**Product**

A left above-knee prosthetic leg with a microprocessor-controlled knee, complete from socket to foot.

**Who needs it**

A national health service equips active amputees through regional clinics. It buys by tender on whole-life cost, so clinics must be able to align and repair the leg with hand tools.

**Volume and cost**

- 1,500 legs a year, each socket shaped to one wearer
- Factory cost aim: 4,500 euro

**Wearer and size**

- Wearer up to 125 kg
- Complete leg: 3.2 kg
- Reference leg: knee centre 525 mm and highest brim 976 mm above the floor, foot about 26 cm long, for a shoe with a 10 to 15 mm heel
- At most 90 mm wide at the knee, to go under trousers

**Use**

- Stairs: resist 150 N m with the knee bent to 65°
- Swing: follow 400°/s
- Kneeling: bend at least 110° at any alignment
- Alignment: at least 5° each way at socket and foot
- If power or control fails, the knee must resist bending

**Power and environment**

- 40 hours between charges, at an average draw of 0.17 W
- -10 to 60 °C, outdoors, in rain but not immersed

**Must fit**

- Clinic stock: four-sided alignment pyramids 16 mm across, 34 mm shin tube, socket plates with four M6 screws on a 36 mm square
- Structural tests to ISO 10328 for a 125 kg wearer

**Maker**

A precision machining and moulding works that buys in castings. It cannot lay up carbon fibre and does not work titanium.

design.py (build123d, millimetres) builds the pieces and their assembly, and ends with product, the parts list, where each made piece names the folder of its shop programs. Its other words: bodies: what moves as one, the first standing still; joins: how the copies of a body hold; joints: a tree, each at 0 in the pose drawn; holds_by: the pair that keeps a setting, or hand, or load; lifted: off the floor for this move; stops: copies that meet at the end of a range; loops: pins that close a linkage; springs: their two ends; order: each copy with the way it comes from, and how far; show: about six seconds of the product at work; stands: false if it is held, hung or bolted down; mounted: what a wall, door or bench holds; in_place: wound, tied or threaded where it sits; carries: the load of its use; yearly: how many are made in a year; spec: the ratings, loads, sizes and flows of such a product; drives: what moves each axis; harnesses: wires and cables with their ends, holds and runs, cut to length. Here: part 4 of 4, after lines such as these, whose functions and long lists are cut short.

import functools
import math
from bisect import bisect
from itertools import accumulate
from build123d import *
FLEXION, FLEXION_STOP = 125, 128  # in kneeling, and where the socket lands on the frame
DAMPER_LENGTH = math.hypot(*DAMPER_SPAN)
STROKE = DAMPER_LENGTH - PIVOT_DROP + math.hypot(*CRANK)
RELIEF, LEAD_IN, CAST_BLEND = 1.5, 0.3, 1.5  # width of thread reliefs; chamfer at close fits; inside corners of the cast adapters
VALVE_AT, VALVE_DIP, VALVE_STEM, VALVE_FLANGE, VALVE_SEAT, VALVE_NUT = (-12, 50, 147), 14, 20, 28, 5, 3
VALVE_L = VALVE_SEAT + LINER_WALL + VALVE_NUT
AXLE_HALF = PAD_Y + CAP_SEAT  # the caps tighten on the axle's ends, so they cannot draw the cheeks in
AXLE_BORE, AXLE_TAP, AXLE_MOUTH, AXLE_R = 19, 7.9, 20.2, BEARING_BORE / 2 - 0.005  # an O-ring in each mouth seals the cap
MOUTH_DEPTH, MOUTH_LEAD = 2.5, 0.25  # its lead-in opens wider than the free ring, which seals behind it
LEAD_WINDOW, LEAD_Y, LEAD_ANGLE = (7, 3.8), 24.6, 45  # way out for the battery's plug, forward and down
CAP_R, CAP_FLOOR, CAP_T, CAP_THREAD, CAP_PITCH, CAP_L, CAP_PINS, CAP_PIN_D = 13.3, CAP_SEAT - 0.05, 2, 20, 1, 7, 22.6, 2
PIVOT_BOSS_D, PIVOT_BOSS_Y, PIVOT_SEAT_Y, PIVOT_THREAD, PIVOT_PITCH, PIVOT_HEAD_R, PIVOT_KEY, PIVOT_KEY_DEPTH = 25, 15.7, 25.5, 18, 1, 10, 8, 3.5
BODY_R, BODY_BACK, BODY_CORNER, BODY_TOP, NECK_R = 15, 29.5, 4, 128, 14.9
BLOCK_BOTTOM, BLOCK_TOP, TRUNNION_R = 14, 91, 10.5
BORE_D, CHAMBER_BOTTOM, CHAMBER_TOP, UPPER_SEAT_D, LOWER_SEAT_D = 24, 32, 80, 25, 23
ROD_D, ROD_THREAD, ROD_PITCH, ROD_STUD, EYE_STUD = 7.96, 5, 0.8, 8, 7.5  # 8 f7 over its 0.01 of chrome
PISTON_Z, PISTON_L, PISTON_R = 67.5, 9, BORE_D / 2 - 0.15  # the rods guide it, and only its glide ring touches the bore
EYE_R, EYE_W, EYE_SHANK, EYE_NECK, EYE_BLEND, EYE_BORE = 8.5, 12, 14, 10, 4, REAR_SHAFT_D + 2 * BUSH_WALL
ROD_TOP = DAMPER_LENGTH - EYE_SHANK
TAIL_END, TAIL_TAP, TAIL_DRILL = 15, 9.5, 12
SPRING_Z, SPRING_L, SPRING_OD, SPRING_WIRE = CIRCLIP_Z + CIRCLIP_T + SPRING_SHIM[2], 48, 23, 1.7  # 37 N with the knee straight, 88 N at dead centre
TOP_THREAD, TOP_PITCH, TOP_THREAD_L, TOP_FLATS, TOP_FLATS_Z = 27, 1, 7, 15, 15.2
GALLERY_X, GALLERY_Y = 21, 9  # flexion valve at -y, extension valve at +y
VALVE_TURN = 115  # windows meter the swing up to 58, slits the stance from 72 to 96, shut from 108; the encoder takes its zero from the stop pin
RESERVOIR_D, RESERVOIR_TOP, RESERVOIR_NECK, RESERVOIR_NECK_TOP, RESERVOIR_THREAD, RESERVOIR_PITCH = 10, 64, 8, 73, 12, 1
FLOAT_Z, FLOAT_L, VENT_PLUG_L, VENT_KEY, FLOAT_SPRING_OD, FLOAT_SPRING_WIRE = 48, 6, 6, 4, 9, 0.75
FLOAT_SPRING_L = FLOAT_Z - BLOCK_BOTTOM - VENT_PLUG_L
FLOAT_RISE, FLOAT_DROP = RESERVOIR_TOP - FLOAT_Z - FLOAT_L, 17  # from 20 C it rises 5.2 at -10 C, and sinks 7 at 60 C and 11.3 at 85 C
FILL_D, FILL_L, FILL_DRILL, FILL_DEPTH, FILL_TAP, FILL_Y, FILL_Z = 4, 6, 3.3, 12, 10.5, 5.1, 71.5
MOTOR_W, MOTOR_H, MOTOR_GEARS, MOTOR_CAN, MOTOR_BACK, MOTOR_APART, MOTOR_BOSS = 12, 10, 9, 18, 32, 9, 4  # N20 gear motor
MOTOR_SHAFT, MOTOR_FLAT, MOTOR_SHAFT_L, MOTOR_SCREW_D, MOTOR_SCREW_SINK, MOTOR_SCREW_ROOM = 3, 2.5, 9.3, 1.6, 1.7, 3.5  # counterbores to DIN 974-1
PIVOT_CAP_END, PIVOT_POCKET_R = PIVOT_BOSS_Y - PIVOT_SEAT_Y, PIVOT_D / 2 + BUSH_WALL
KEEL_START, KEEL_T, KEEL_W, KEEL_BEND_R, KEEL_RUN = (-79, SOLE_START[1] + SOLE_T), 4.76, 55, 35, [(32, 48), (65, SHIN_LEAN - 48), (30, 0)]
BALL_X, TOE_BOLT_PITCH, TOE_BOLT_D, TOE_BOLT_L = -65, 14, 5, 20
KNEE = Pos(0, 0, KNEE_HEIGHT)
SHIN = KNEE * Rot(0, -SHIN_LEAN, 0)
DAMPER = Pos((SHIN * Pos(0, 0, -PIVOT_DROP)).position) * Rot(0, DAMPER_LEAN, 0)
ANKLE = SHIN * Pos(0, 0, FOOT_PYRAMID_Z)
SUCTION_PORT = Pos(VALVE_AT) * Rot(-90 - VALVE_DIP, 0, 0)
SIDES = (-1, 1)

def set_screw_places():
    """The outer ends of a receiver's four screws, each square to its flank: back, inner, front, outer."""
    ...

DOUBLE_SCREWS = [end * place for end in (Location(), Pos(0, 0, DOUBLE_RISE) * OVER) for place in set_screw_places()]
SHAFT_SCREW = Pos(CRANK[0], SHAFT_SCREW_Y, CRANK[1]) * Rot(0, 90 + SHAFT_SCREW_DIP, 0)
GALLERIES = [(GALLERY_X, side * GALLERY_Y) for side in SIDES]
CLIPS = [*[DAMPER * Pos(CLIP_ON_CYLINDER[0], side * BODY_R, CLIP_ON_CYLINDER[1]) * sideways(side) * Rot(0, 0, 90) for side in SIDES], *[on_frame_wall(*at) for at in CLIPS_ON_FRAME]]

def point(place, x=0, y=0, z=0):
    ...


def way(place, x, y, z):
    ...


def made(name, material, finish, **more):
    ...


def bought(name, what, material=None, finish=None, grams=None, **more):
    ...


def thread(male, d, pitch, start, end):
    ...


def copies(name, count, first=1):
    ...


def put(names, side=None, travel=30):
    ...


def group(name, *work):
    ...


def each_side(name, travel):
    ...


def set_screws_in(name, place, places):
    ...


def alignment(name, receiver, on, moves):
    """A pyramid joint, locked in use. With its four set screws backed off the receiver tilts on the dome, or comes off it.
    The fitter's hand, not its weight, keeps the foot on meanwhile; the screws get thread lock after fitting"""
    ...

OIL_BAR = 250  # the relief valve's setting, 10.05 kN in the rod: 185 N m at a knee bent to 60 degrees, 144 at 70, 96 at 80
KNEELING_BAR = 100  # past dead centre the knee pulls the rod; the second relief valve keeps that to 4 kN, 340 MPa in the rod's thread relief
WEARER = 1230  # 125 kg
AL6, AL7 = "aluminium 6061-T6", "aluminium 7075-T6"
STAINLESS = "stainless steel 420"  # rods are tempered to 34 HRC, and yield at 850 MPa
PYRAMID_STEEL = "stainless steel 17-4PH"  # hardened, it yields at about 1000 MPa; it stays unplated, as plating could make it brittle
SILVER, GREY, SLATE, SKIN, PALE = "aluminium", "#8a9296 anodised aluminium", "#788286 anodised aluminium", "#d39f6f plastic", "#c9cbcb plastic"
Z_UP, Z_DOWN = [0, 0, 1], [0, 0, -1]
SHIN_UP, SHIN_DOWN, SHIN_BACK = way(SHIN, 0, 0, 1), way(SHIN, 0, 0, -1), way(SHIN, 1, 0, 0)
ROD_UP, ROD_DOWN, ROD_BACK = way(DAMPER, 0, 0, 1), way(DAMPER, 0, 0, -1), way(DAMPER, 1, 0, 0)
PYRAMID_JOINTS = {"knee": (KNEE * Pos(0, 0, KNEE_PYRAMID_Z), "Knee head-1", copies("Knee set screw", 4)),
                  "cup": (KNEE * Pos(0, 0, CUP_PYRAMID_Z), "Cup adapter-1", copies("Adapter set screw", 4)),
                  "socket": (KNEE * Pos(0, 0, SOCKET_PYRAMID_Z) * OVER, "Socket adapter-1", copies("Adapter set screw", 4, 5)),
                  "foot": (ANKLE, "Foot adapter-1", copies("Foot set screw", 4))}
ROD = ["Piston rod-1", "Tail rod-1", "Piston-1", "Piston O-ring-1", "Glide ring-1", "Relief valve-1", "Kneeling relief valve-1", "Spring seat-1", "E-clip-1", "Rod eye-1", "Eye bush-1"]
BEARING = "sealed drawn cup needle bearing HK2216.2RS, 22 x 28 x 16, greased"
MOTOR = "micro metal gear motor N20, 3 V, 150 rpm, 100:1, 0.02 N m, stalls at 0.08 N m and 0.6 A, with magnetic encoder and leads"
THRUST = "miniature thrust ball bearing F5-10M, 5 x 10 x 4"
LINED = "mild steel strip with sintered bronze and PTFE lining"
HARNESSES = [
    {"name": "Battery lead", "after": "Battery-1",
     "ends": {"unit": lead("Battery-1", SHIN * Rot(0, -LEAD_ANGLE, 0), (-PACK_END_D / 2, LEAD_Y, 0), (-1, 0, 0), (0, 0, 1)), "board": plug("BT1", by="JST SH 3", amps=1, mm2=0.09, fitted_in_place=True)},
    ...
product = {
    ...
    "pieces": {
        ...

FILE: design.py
        **made("Knee axle", "case-hardening steel 16MnCr5", "nickel", threads=[thread(False, CAP_THREAD, CAP_PITCH, side * (AXLE_HALF - MOUTH_DEPTH), side * (AXLE_HALF - AXLE_TAP)) for side in SIDES]),
        **made("Lead grommet", "TPE", "#77797b plastic"),
        **made("Thrust washer", "acetal (POM)", "black plastic"),
        **made("Axle flange", AL7, SILVER),
        **made("Axis cap", AL7, SILVER, threads=[thread(True, CAP_THREAD, CAP_PITCH, -MOUTH_DEPTH, -CAP_L)]),
        **made("Stop pin", STAINLESS, "stainless steel"),
        **made("Extension pad", "TPU", "#c9a227 plastic"),
        **made("Top cover", "ASA", PALE),
        **made("Port cap", "TPE", "#77797b plastic"),
        **made("Main board", "FR4", "green"),
        **made("Board cover", "ASA", "black plastic"),
        **made("Gauge board", "FR4", "green"),
        **made("Pivot pin", STAINLESS, "stainless steel"),
        **made("Pivot cap", AL7, SILVER, threads=[thread(True, PIVOT_THREAD, PIVOT_PITCH, -RELIEF, PIVOT_CAP_END)]),
        **made("Cylinder", AL7, "#5b5f62 anodised aluminium", threads=[thread(False, TOP_THREAD, TOP_PITCH, BODY_TOP, BODY_TOP - TOP_THREAD_L - 2),
               thread(False, RESERVOIR_THREAD, RESERVOIR_PITCH, (GALLERY_X, 0, BLOCK_BOTTOM), (GALLERY_X, 0, BLOCK_BOTTOM + VENT_PLUG_L + 2))]),
        **made("Upper end cap", AL7, SILVER),
        **made("Lower end cap", AL7, SILVER),
        **made("Seal retainer", AL7, SILVER),
        **made("Extension spring", "spring steel", "steel"),
        **made("Spring cap", AL7, SILVER, threads=[thread(True, TOP_THREAD, TOP_PITCH, -RELIEF, -TOP_THREAD_L)]),
        **made("Piston rod", STAINLESS, "chrome",
               threads=[thread(True, ROD_THREAD, ROD_PITCH, PISTON_Z + 1, PISTON_Z - ROD_STUD), thread(True, ROD_THREAD, ROD_PITCH, ROD_TOP + RELIEF, ROD_TOP + EYE_STUD)]),
        **made("Tail rod", STAINLESS, "chrome", threads=[thread(False, ROD_THREAD, ROD_PITCH, PISTON_Z, PISTON_Z - TAIL_TAP)]),
        **made("Piston", AL7, SILVER),
        **made("Spring seat", "stainless steel 304", "stainless steel"),
        **made("Rod eye", STAINLESS, "stainless steel", threads=[thread(False, ROD_THREAD, ROD_PITCH, -EYE_SHANK, -EYE_BORE / 2)]),
        **made("Valve spool", STAINLESS, "stainless steel"),
        **made("Motor plate", AL7, SILVER),
        **made("Servo cover", "ASA", PALE),
        **made("Reservoir piston", "brass C360", "brass"),
        **made("Reservoir spring", "stainless spring steel 301", "stainless steel"),
        **made("Vent plug", AL7, SILVER, threads=[thread(True, RESERVOIR_THREAD, RESERVOIR_PITCH, RELIEF, VENT_PLUG_L)]),
        **made("Tube clamp", AL7, GREY),
        **made("Tube plug", "TPE", "#77797b plastic"),
        **made("Shin tube", AL7, SLATE),
        **made("Ankle receiver", AL7, GREY),
        **made("Gauge sleeve", AL6, SLATE),
        **made("Foot adapter", PYRAMID_STEEL, "stainless steel"),
        **made("Keel spring", "alloy steel 42CrMo4", "zinc steel"),
        **made("Sole spring", AL7, "black anodised aluminium"),
        **made("Heel strut", AL7, "black anodised aluminium"),
        **made("Heel cushion", "foam", "#55585a plastic"),
        **made("Foot shell", "silicone", SKIN),
        **made("Shell cap", "ASA", SKIN),
        **made("Reservoir jet", "brass C360", "brass"),
        **bought("Suction valve", "prosthetic socket suction valve, one-way with release button, 20 mm seat", "PA6", "white plastic", 7,
                 threads=[thread(True, VALVE_STEM, 1, -VALVE_SEAT, -VALVE_L)]),
        **bought("Valve nut", "sealing ring nut M20 x 1, nylon, sold with the suction seat", "PA6", "white plastic", 0.8, threads=[thread(False, VALVE_STEM, 1, 0, VALVE_NUT)]),
        **bought("Socket screw", "ISO10642 M6x20"),
        **bought("Floor sleeve", "round spacer M6 x 10, plain, bore 6.4, outside 12, aluminium", AL6, SILVER, 2.2),
        **bought("Shaft set screw", "ISO4026 M3x4", finish="stainless steel"),
        **bought("Adapter set screw", "ISO4026 M8x16", finish="stainless steel"),
        **bought("Knee set screw", "ISO4026 M8x16", finish="blackened steel"),
        **bought("Foot set screw", "ISO4026 M8x16", finish="blackened steel"),
        **bought("Knee bearing cup", BEARING, "case-hardened sheet steel", "bright steel", 11),
        **bought("Knee bearing needles", BEARING, "bearing steel 100Cr6", "bright steel", 6.5),
        **bought("Knee bearing seal", BEARING, "rubber NBR", "black rubber", 0.25),
        **bought("Encoder magnet", "ring magnet 36 x 31 x 2, magnetised across, neodymium", "neodymium", "nickel", 4),
        **bought("Knee angle encoder", "three-axis Hall angle sensor TMAG5273, I2C, 3.3 V, potted 5 x 5 x 2.4, with leads", "epoxy", "black plastic", 0.2),
        **bought("Battery", "lithium-ion cell 18500, 3.7 V 2 Ah, with protection circuit, thermistor and leads", "steel", "blue plastic", 36),
        **bought("Insulating pad", "self-adhesive insulating disc 17.5 x 1.5, polyurethane foam", "foam", "black plastic", 0.1),
        **bought("Spool stop pin", "ISO2338 2x10"),
        **bought("Charging socket", "miniature DC panel socket, 2 poles, 5 V 1 A, with leads", "PA6", "black plastic", 0.6),
        **bought("Programming socket", "miniature panel jack 2.5 mm, 3 poles, with leads", "PA6", "black plastic", 0.6),
        **bought("Vibrator", "coin vibration motor 10 x 3, 3 V 70 mA, with leads", "steel", "nickel", 1),
        **bought("Strain gauge", "foil strain gauge 1000 ohm, 3.6 x 6, with leads", "polyimide", "#c77b2a plastic", 0.02),
        **bought("Gauge coat", "neutral-cure silicone coating for strain gauges, brushed on 1 mm thick", "silicone", "white plastic", 0.1),
        **bought("Oil thermistor", "NTC thermistor 10k, -40 to 150 C, epoxy probe 2 x 5, with leads", "epoxy", "black plastic", 0.05),
        **bought("Cable clip", "self-adhesive cable clip for 2 mm, nylon", "PA6", "white plastic", 0.06),
        **bought("Top cover screw", "ISO4762 M2x5"),
        **bought("Servo cover screw", "ISO4762 M2x5"),
        **bought("Board screw", "ISO4762 M2x6"),
        **bought("Board cover screw", "ISO4762 M2x8"),
        **bought("Board spacer", "round spacer M2 x 2, bore 2.2, outside 4, nylon", "PA6", "white plastic", 0.02),
        **bought("Pivot bush", "wrapped composite bush 12 x 14 x 6", LINED, "tin-plated steel", 1.9),
        **bought("Pivot washer", "plain thrust washer 8 x 13.8 x 1, acetal", "acetal (POM)", "white plastic", 0.14),
        **bought("Guide bush", "wrapped composite bush 8 x 10 x 8", LINED, "tin-plated steel", 1.7),
        **bought("Eye bush", "wrapped composite bush 10 x 12 x 12", LINED, "tin-plated steel", 3.1),
        **bought("Rod seal", "hydraulic rod seal 8 x 14 x 4, polyurethane u-cup, 400 bar", "polyurethane 93 shore a", "blue", 0.4),
        **bought("Upper cap O-ring", "ORING 21.5x2", "rubber NBR"),
        **bought("Back-up ring", "back-up ring 21.8 x 25 x 1 for a 2 mm O-ring, PTFE, scarf-cut", "PTFE", "white plastic", 0.26, flexible=True),
        **bought("Lower cap O-ring", "ORING 19.5x2", "rubber NBR"),
        **bought("Piston O-ring", "ORING 18.8x1.8", "rubber NBR"),
        **bought("Glide ring", "piston glide ring 24 x 2 to ISO 7425-1, bronze-filled PTFE, 400 bar", "PTFE", "#6b5a45 plastic", 0.4, flexible=True),
        **bought("Wiper O-ring", "ORING 7.5x1.5", "rubber NBR"),
        **bought("Reservoir O-ring", "ORING 7.2x1.5", "rubber NBR"),
        **bought("Spool O-ring", "ORING 4.2x1", "rubber NBR"),
        **bought("Axis cap O-ring", "ORING 18.5x1", "rubber NBR"),
        **bought("Sleeve O-ring", "ORING 33.5x1.5", "rubber NBR"),
        **bought("Circlip", "bore circlip DIN 472 26 x 1.2, groove 27.2 x 1.3", "spring steel", "blackened spring steel", 1.6, flexible=True),
        **bought("Spring shim", "shim ring 18 x 25 x 0.5 to DIN 988", "steel", "steel", 0.9),
        **bought("E-clip", "DIN6799 7"),
        **bought("Check valve", "press-in ball check valve cartridge 5.5 mm, stainless, high-pressure type, 400 bar", "stainless steel", "stainless steel", 0.9),
        **bought("Relief valve", f"press-in ball relief valve cartridge 4 mm, stainless, opens at {OIL_BAR} bar", "stainless steel", "stainless steel", 0.55),
        **bought("Kneeling relief valve", f"press-in ball relief valve cartridge 3 mm, stainless, opens at {KNEELING_BAR} bar", "stainless steel", "stainless steel", 0.25),
        **bought("Oil plug", "expander sealing plug 4 mm, stainless, 350 bar", "stainless steel", "stainless steel", 0.35),
        **bought("Fill screw", "sealing button head screw M4x6 with O-ring under the head", "stainless steel", "stainless steel", 1, threads=[thread(True, FILL_D, 0.7, 0, -FILL_L)]),
        **bought("Spool bearing race", THRUST, "bearing steel 100Cr6", "bright steel", 0.8),
        **bought("Spool bearing ring", THRUST, "bearing steel 100Cr6", "bright steel", 0.5),
        **bought("Valve motor", MOTOR, "steel", "zinc steel", 10.5,
                 threads=[thread(False, MOTOR_SCREW_D, 0.35, (side * MOTOR_APART / 2, 0, 0), (side * MOTOR_APART / 2, 0, 2.4)) for side in SIDES]),
        **bought("Motor shaft", MOTOR, "steel", "steel", 0.6),
        **bought("Motor screw", "ISO4762 M1.6x3"),
        **bought("Motor plate screw", "ISO4762 M3x8"),
        **bought("Pinch screw", "ISO4762 M5x16"),
        **bought("Foot bolt", "ISO4762 M8x20"),
        **bought("Toe bolt", "ISO10642 M5x20"),
        **bought("Toe nut", "ISO7040 M5"),
    },
    "bodies": {
        "head": ["Knee head-1", "Encoder magnet-1", "Rear shaft-1", "Shaft set screw-1", *copies("Knee bearing cup", 2), *copies("Knee bearing needles", 2), *copies("Knee bearing seal", 4)],
        "thigh": ["Inner socket-1", "Socket frame-1", "Suction valve-1", "Valve nut-1", "Socket anchor-1", "Socket adapter-1", *copies("Socket screw", 4), *copies("Floor sleeve", 4)],
        "cup": ["Cup adapter-1", "Cup cover-1"],
        "adapter": ["Double adapter-1"],
        "shin": ["Knee frame-1", "Knee axle-1", "Battery-1", "Lead grommet-1", "Stop pin-1", "Top cover-1", "Port cap-1", "Charging socket-1", "Programming socket-1", "Top cover screw-1",
                 "Main board-1", "Board cover-1", "Gauge board-1", "Knee angle encoder-1", "Vibrator-1", "Tube clamp-1", "Tube plug-1", "Shin tube-1", "Ankle receiver-1", "Gauge sleeve-1", "Sleeve O-ring-1",
                 *[c for name in ("Thrust washer", "Axle flange", "Axis cap", "Axis cap O-ring", "Insulating pad", "Extension pad", "Pivot cap", "Pivot bush", "Pivot washer",
                                  "Pinch screw", "Board screw", "Board cover screw", "Gauge coat") for c in copies(name, 2)],
                 *[c for name in ("Board spacer", "Strain gauge") for c in copies(name, 4)], *copies("Cable clip", 4, 3)],
        "damper": ["Cylinder-1", "Upper end cap-1", "Lower end cap-1", "Upper cap O-ring-1", "Back-up ring-1", "Lower cap O-ring-1", "Circlip-1", "Spring shim-1", "Extension spring-1", "Spring cap-1",
                   "Wiper O-ring-1", "Fill screw-1", "Motor plate-1", "Servo cover-1", "Reservoir jet-1", "Reservoir spring-1", "Vent plug-1", "Oil thermistor-1",
                   *[c for name in ("Pivot pin", "Guide bush", "Rod seal", "Seal retainer", "Check valve", "Spool bearing race", "Spool stop pin", "Valve motor", "Motor plate screw", "Servo cover screw") for c in copies(name, 2)],
                   *copies("Oil plug", 4), *copies("Motor screw", 4), *copies("Cable clip", 2)],
        "rod": ROD,
        "float": ["Reservoir piston-1", "Reservoir O-ring-1"],
        "flexion spool": ["Valve spool-1", "Spool O-ring-1", "Spool bearing ring-1", "Motor shaft-1"],
        "extension spool": ["Valve spool-2", "Spool O-ring-2", "Spool bearing ring-2", "Motor shaft-2"],
        "foot": ["Foot adapter-1", "Keel spring-1", "Sole spring-1", "Heel strut-1", "Heel cushion-1", "Foot shell-1", "Shell cap-1",
                 *copies("Foot bolt", 2), *copies("Toe bolt", 2), *copies("Toe nut", 2)],
        **{f"{name} screw {k}": [screw] for name, (_, _, screws) in PYRAMID_JOINTS.items() for k, screw in enumerate(screws, 1)},
    },
    "joins": [
        *[[c, "Socket frame-1", "glue"] for c in ("Socket anchor-1", *copies("Floor sleeve", 4))],  # bedded in epoxy, which sets with the screws tight and takes up the floor's tolerance
        ["Cup cover-1", "Cup adapter-1", "glue"], ["Encoder magnet-1", "Knee head-1", "glue"],
        ["Knee axle-1", "Axle flange-2", "glue"],  # so the stop pin keeps the axle, and the battery's lead in it, from turning
        ["Tube clamp-1", "Knee frame-1", "glue"], ["Tube clamp-1", "Shin tube-1", "clamp"], ["Tube plug-1", "Tube clamp-1", "press"],
        ["Ankle receiver-1", "Shin tube-1", "glue"], ["Gauge sleeve-1", "Ankle receiver-1", "glue"],
        ["Knee angle encoder-1", "Knee frame-1", "glue"], ["Vibrator-1", "Knee frame-1", "glue"],
        ["Charging socket-1", "Top cover-1", "glue"], ["Programming socket-1", "Top cover-1", "glue"], ["Port cap-1", "Top cover-1", "press"],
        ["Lower end cap-1", "Cylinder-1", "press"], ["Eye bush-1", "Rod eye-1", "press"], ["Relief valve-1", "Piston-1", "press"], ["Kneeling relief valve-1", "Piston-1", "press"],
        ["Reservoir jet-1", "Cylinder-1", "press"], ["Oil thermistor-1", "Cylinder-1", "glue"], ["Lead grommet-1", "Knee axle-1", "glue"], *[[f"Pivot bush-{k}", f"Pivot cap-{k}", "press"] for k in (1, 2)],
        *[[f"{name}-{k}", f"{end} end cap-1", "press"] for name in ("Guide bush", "Seal retainer") for k, end in ((1, "Upper"), (2, "Lower"))],
        ["Heel cushion-1", "Heel strut-1", "glue"], ["Shell cap-1", "Foot shell-1", "press"],
        *[[c, "Knee head-1", "press"] for c in copies("Knee bearing cup", 2)],
        *[[c, "Knee frame-1", "glue"] for c in copies("Cable clip", 4, 3)],
        *[[c, "Cylinder-1", "glue"] for c in copies("Cable clip", 2)],
        *[[f"Insulating pad-{k}", f"Axis cap-{k}", "glue"] for k in (1, 2)],
        *[[c, "Foot adapter-1", "glue"] for c in copies("Foot bolt", 2)], *[[c, "Socket anchor-1", "glue"] for c in copies("Socket screw", 4)], ["Shaft set screw-1", "Knee head-1", "glue"],  # thread lock
        *[[c, "Piston rod-1", "glue"] for c in ("Tail rod-1", "Rod eye-1")], *[[c, "Knee frame-1", "glue"] for c in copies("Pivot cap", 2)],  # thread lock
        *[[c, "Stop pin-1", "press"] for c in copies("Extension pad", 2)],
        *[[c, "Cylinder-1", "press"] for c in (*copies("Pivot pin", 2), *copies("Check valve", 2), *copies("Oil plug", 4), *copies("Spool stop pin", 2))],  # valves and plugs are expanded in place
        *[[c, "Ankle receiver-1", "glue"] for c in (*copies("Strain gauge", 4), *copies("Gauge coat", 2))],
    ],
    "joints": [
        *alignment("knee", "cup", "head", "cup"),
        *alignment("cup", "adapter", "cup", "adapter"),
        *alignment("socket", "adapter", "adapter", "thigh"),
        {"name": "knee", "type": "hinge", "on": "head", "moves": "shin", "at": point(KNEE), "axis": [0, -1, 0], "range": [0, FLEXION_STOP], "lifted": True,
         "holds_by": "load"},  # it swings free, and under the wearer's weight the oil behind the flexion valve holds it
        # Swing and piston only follow the knee; their ranges are rounded outward
        {"name": "damper swing", "type": "hinge", "on": "shin", "moves": "damper", "at": point(DAMPER), "axis": [0, -1, 0], "range": [-1, 13]},
        {"name": "piston", "type": "slide", "on": "damper", "moves": "rod", "at": point(DAMPER, z=PISTON_Z), "axis": ROD_DOWN, "range": [0, math.ceil(STROKE)]},
        {"name": "reservoir", "type": "slide", "on": "damper", "moves": "float", "at": point(DAMPER, GALLERY_X, 0, FLOAT_Z), "axis": ROD_UP,
         "range": [-FLOAT_DROP, FLOAT_RISE], "holds_by": "load"},  # the oil moves it as it warms and cools
        *[{"name": f"{name} valve", "type": "hinge", "on": "damper", "moves": f"{name} spool", "at": point(DAMPER, *at, BLOCK_TOP), "axis": ROD_UP, "range": [0, VALVE_TURN]}
          for name, at in zip(("flexion", "extension"), GALLERIES)],
        *alignment("foot", "shin", "shin", "foot"),
    ],
    "loops": [{"between": ["rod", "head"], "at": point(DAMPER, z=DAMPER_LENGTH), "axis": [0, 1, 0]}],
    "stops": [{"joint": "knee", "at": 0, "between": ["Knee head-1", "Extension pad-1"]},
              {"joint": "knee", "at": FLEXION_STOP, "between": ["Socket frame-1", "Knee frame-1"]},
              {"joint": "reservoir", "at": -FLOAT_DROP, "between": ["Reservoir piston-1", "Vent plug-1"]},
              {"joint": "reservoir", "at": FLOAT_RISE, "between": ["Reservoir piston-1", "Cylinder-1"]},
              *[{"joint": f"{name} valve", "at": at, "between": [f"Valve spool-{k}", f"Spool stop pin-{k}"]} for k, name in ((1, "flexion"), (2, "extension")) for at in (0, VALVE_TURN)]],
    "springs": [{"copy": "Extension spring-1", "from": ["damper", point(DAMPER, z=SPRING_Z)], "to": ["rod", point(DAMPER, z=SPRING_Z + SPRING_L)]},
                {"copy": "Reservoir spring-1", "from": ["damper", point(DAMPER, GALLERY_X, 0, FLOAT_Z - FLOAT_SPRING_L)], "to": ["float", point(DAMPER, GALLERY_X, 0, FLOAT_Z)]}],
    # The knee itself has no drive: the wearer's hip swings it, and the motors only set the valves that brake it.
    # The oil presses a spool from both sides alike: its seal and thrust bearing take 0.009 N m unloaded, 0.014 at the 30 bar of level walking, 0.05 at 250 bar
    "drives": [{"joint": f"{name} valve", "by": [f"Valve motor-{k}", f"Motor shaft-{k}"], "rated": 0.02, "peak": 0.08, "speed": 675}
               for k, name in ((1, "flexion"), (2, "extension"))],
    "harnesses": HARNESSES,
    "order": [
        put("Knee frame-1"),
        group("clamp", put("Tube clamp-1"), put("Tube plug-1", SHIN_UP, 40)), put("@clamp", SHIN_DOWN, 40),
        put(copies("Board spacer", 2), SHIN_BACK, 70), put("Main board-1", SHIN_BACK, 70), put("Board cover-1", SHIN_BACK, 70), put(copies("Board cover screw", 2), SHIN_BACK, 70),
        *[{"put": [name], "path": [[0, -8 * side, 0], [60 * v for v in SHIN_UP]]} for name, side in zip(("Knee angle encoder-1", "Vibrator-1"), SIDES)],
        *[{"put": [f"Cable clip-{k}"], "path": [[8 * v for v in way(CLIPS[k - 1], 0, 0, 1)], [210 * v for v in SHIN_UP]]} for k in (5, 6, 3, 4)],
        group("sensor tube", put("Ankle receiver-1"), put(copies("Strain gauge", 2), way(SHIN, -1, 0, 0)), put(copies("Strain gauge", 2, 3), SHIN_BACK),
              {"put": copies("Gauge coat", 2), "in_place": "poured"},
              put(copies("Board spacer", 2, 3), SHIN_UP), put("Gauge board-1", SHIN_UP), put(copies("Board screw", 2), SHIN_UP),
              group("sleeve", put("Gauge sleeve-1"), put("Sleeve O-ring-1", SHIN_UP)), put("@sleeve", SHIN_UP, 60), put("Shin tube-1", SHIN_UP, 40)),
        put("@sensor tube", SHIN_DOWN, 60), put(copies("Pinch screw", 2), [0, -1, 0]),
        group("damper", put("Cylinder-1"), put("Reservoir jet-1", ROD_DOWN, 80), put(copies("Oil plug", 4), ROD_BACK), put(copies("Check valve", 2), ROD_UP, 95), *each_side("Spool stop pin", 15),
              group("lower cap", put("Lower end cap-1"), put("Guide bush-2", ROD_DOWN), put("Rod seal-2", ROD_UP), put("Seal retainer-2", ROD_UP), put("Lower cap O-ring-1", ROD_UP)),
              put("@lower cap", ROD_UP, 120),
              group("piston", put("Piston-1"), put("Relief valve-1", ROD_DOWN), put("Kneeling relief valve-1", ROD_UP), put("Piston O-ring-1", ROD_UP),
                    {"put": ["Glide ring-1"], "in_place": "opened"},  # stretched over a cone, then sized
                    put("Piston rod-1", ROD_UP), put("Tail rod-1", ROD_DOWN)),
              put("@piston", ROD_UP, 120),
              group("upper cap", put("Upper end cap-1"), put("Guide bush-1", ROD_UP), put("Rod seal-1", ROD_DOWN), put("Seal retainer-1", ROD_DOWN),
                    {"put": ["Back-up ring-1"], "in_place": "opened"}, put("Upper cap O-ring-1", ROD_DOWN)),
              put("@upper cap", ROD_UP, 120), put("Circlip-1", ROD_UP, 110), put("Spring shim-1", ROD_UP, 110), put("Extension spring-1", ROD_UP, 110), put("Spring seat-1", ROD_UP, 60),
              put("E-clip-1", way(DAMPER, -1, 0, 0)),
              group("spring cap", put("Spring cap-1"), put("Wiper O-ring-1", ROD_UP)), put("@spring cap", ROD_UP, 80),
              group("eye", put("Rod eye-1"), put("Eye bush-1", [0, 1, 0])), put("@eye", ROD_UP),
              group("reservoir", put("Reservoir piston-1"), put("Reservoir O-ring-1", ROD_UP)), put("@reservoir", ROD_DOWN, 60),
              put("Reservoir spring-1", ROD_DOWN, 60), put("Vent plug-1", ROD_DOWN, 40),
              *[step for k in (1, 2) for step in (group(f"spool {k}", put(f"Valve spool-{k}"), put(f"Spool O-ring-{k}", ROD_DOWN)), put(f"@spool {k}", ROD_UP, 80))],
              *[put([f"Spool bearing ring-{k}", f"Spool bearing race-{k}"], ROD_UP, 60) for k in (1, 2)],
              group("servos", put("Motor plate-1"), *[put([f"Valve motor-{k}", f"Motor shaft-{k}"], ROD_UP) for k in (1, 2)], put(copies("Motor screw", 4), ROD_DOWN)),
              put("@servos", ROD_UP, 70), put(copies("Motor plate screw", 2), ROD_UP, 70), put("Fill screw-1", ROD_BACK),  # first filled with 19 ml of oil under vacuum, the reservoir piston held by its stem
              put("Servo cover-1", ROD_BACK), *each_side("Servo cover screw", 15), *each_side("Cable clip", 10), put("Oil thermistor-1", [0, -1, 0], 10)),
        put("@damper", SHIN_UP, 230), *each_side("Pivot pin", 30),  # both pins are pressed in at once, through the frame's bosses
        *[step for k, side in enumerate(SIDES, 1) for step in (group(f"pivot {k}", put(f"Pivot cap-{k}"), *[put(f"Pivot {name}-{k}", [0, -side, 0]) for name in ("washer", "bush")]),
                                                               put(f"@pivot {k}", [0, side, 0], 15))],
        put(copies("Extension pad", 2), way(KNEE, 1, 0, 1), 40), put("Stop pin-1", [0, -1, 0], 80),
        group("head", put("Knee head-1"), *[put([f"Knee bearing cup-{k + 1}", f"Knee bearing needles-{k + 1}", *copies("Knee bearing seal", 2, 2 * k + 1)], [0, side, 0]) for k, side in enumerate(SIDES)],
              put("Encoder magnet-1", [0, -1, 0]), *each_side("Thrust washer", 10)),
        put("@head", Z_UP, 50),
        put("Axle flange-1", [0, -1, 0], 20),
        group("axle", put("Knee axle-1"), {"put": ["Lead grommet-1"], "path": [[6 * v for v in way(SHIN * Rot(0, -LEAD_ANGLE, 0), 1, 0, 0)], [0, 20, 0]]}, put("Axle flange-2", [0, 1, 0], 20)),
        put("@axle", [0, 1, 0], 80), put("Battery-1", [0, -1, 0], 70),
        *[step for k, side in enumerate(SIDES, 1) for step in (group(f"cap {k}", put(f"Axis cap-{k}"), *[put(f"{name}-{k}", [0, -side, 0]) for name in ("Axis cap O-ring", "Insulating pad")]),
                                                               put(f"@cap {k}", [0, side, 0], 15))],
        put("Rear shaft-1", [0, -1, 0], 55), put("Shaft set screw-1", way(SHAFT_SCREW, 0, 0, 1), 10),
        group("top cover", put("Top cover-1"), put(["Charging socket-1", "Programming socket-1"], Z_UP)),
        put("@top cover", Z_UP), put("Top cover screw-1", Z_UP), put("Port cap-1", Z_UP),
        group("foot", put("Keel spring-1"), group("heel", put("Heel strut-1"), put("Heel cushion-1", SHIN_DOWN)), put("@heel", SHIN_BACK, 40), put("Foot adapter-1", SHIN_UP),
              put(copies("Foot bolt", 2), SHIN_DOWN), put("Sole spring-1", Z_DOWN), put(copies("Toe bolt", 2), Z_DOWN), put(copies("Toe nut", 2), Z_UP),
              {"put": ["Foot shell-1"], "in_place": "opened"}, put("Shell cap-1", Z_UP)),  # the shell is stretched on with a horn, over a knitted sock that is not drawn
        put("@foot", SHIN_DOWN), *set_screws_in("Foot set screw", ANKLE, enumerate(set_screw_places())),
        group("cup", put("Cup adapter-1"), put("Cup cover-1", Z_DOWN)),
        put("@cup", Z_UP), *set_screws_in("Knee set screw", KNEE, enumerate(set_screw_places())),
        put("Double adapter-1", Z_UP), *set_screws_in("Adapter set screw", KNEE, list(enumerate(DOUBLE_SCREWS))[:4]),
        group("socket", put("Socket frame-1"), put(copies("Floor sleeve", 4), Z_DOWN), put("Socket adapter-1", Z_DOWN), put("Socket anchor-1", Z_UP, 350), put(copies("Socket screw", 4), Z_DOWN),
              put("Inner socket-1", Z_UP, 340), put("Suction valve-1", way(SUCTION_PORT, 0, 0, 1)),
              {"put": ["Valve nut-1"], "path": [[20 * v for v in way(SUCTION_PORT, 0, 0, -1)], [0, 0, 320]]}),
        put("@socket", Z_UP), *set_screws_in("Adapter set screw", KNEE, list(enumerate(DOUBLE_SCREWS))[4:]),
    ],
    "show": [
        {"move": {"knee": 15, "flexion valve": 85}, "seconds": 0.5}, {"move": {"knee": 0}, "seconds": 0.5},
        {"move": {"flexion valve": 0}, "seconds": 0.2}, {"move": {"knee": 65}, "seconds": 0.8},
        {"move": {"knee": 0, "extension valve": 75, "flexion valve": 85}, "seconds": 0.9},
        {"move": {"extension valve": 0}, "seconds": 0.3}, {"move": {"knee": FLEXION}, "seconds": 1.5},
        {"move": {"flexion valve": 0}, "seconds": 0.3}, {"move": {"knee": 0}, "seconds": 1.3},
    ],
    "carries": [{"on": ["Sole spring-1"], "newtons": WEARER, "way": Z_UP}],
    "stands": False,
    "mounted": ["Inner socket-1"],  # suction holds it on the wearer's limb
    "spec": {"grams": 3200, "size": [None, None, 976], "volts": 3.7, "watts": 0.17, "run_hours": 40, "celsius": [-10, 60], "use": "worn, outdoor",
             "loads": [{"in": "Cylinder-1", "bar": OIL_BAR}, {"on": "Keel spring-1", "newtons": WEARER, "way": Z_UP, "at": [BALL_X, 0, KEEL_START[1]]}],
             "flows": [{"of": "oil", "bar": OIL_BAR, "in": point(DAMPER, -8, 0, CHAMBER_BOTTOM + 2), "out": point(DAMPER, -8, 0, CHAMBER_TOP - 2), "bore": 2,
                        "open": {"flexion valve": 0, "extension valve": 0}, "shut": {"flexion valve": VALVE_TURN, "extension valve": VALVE_TURN}}]},
}
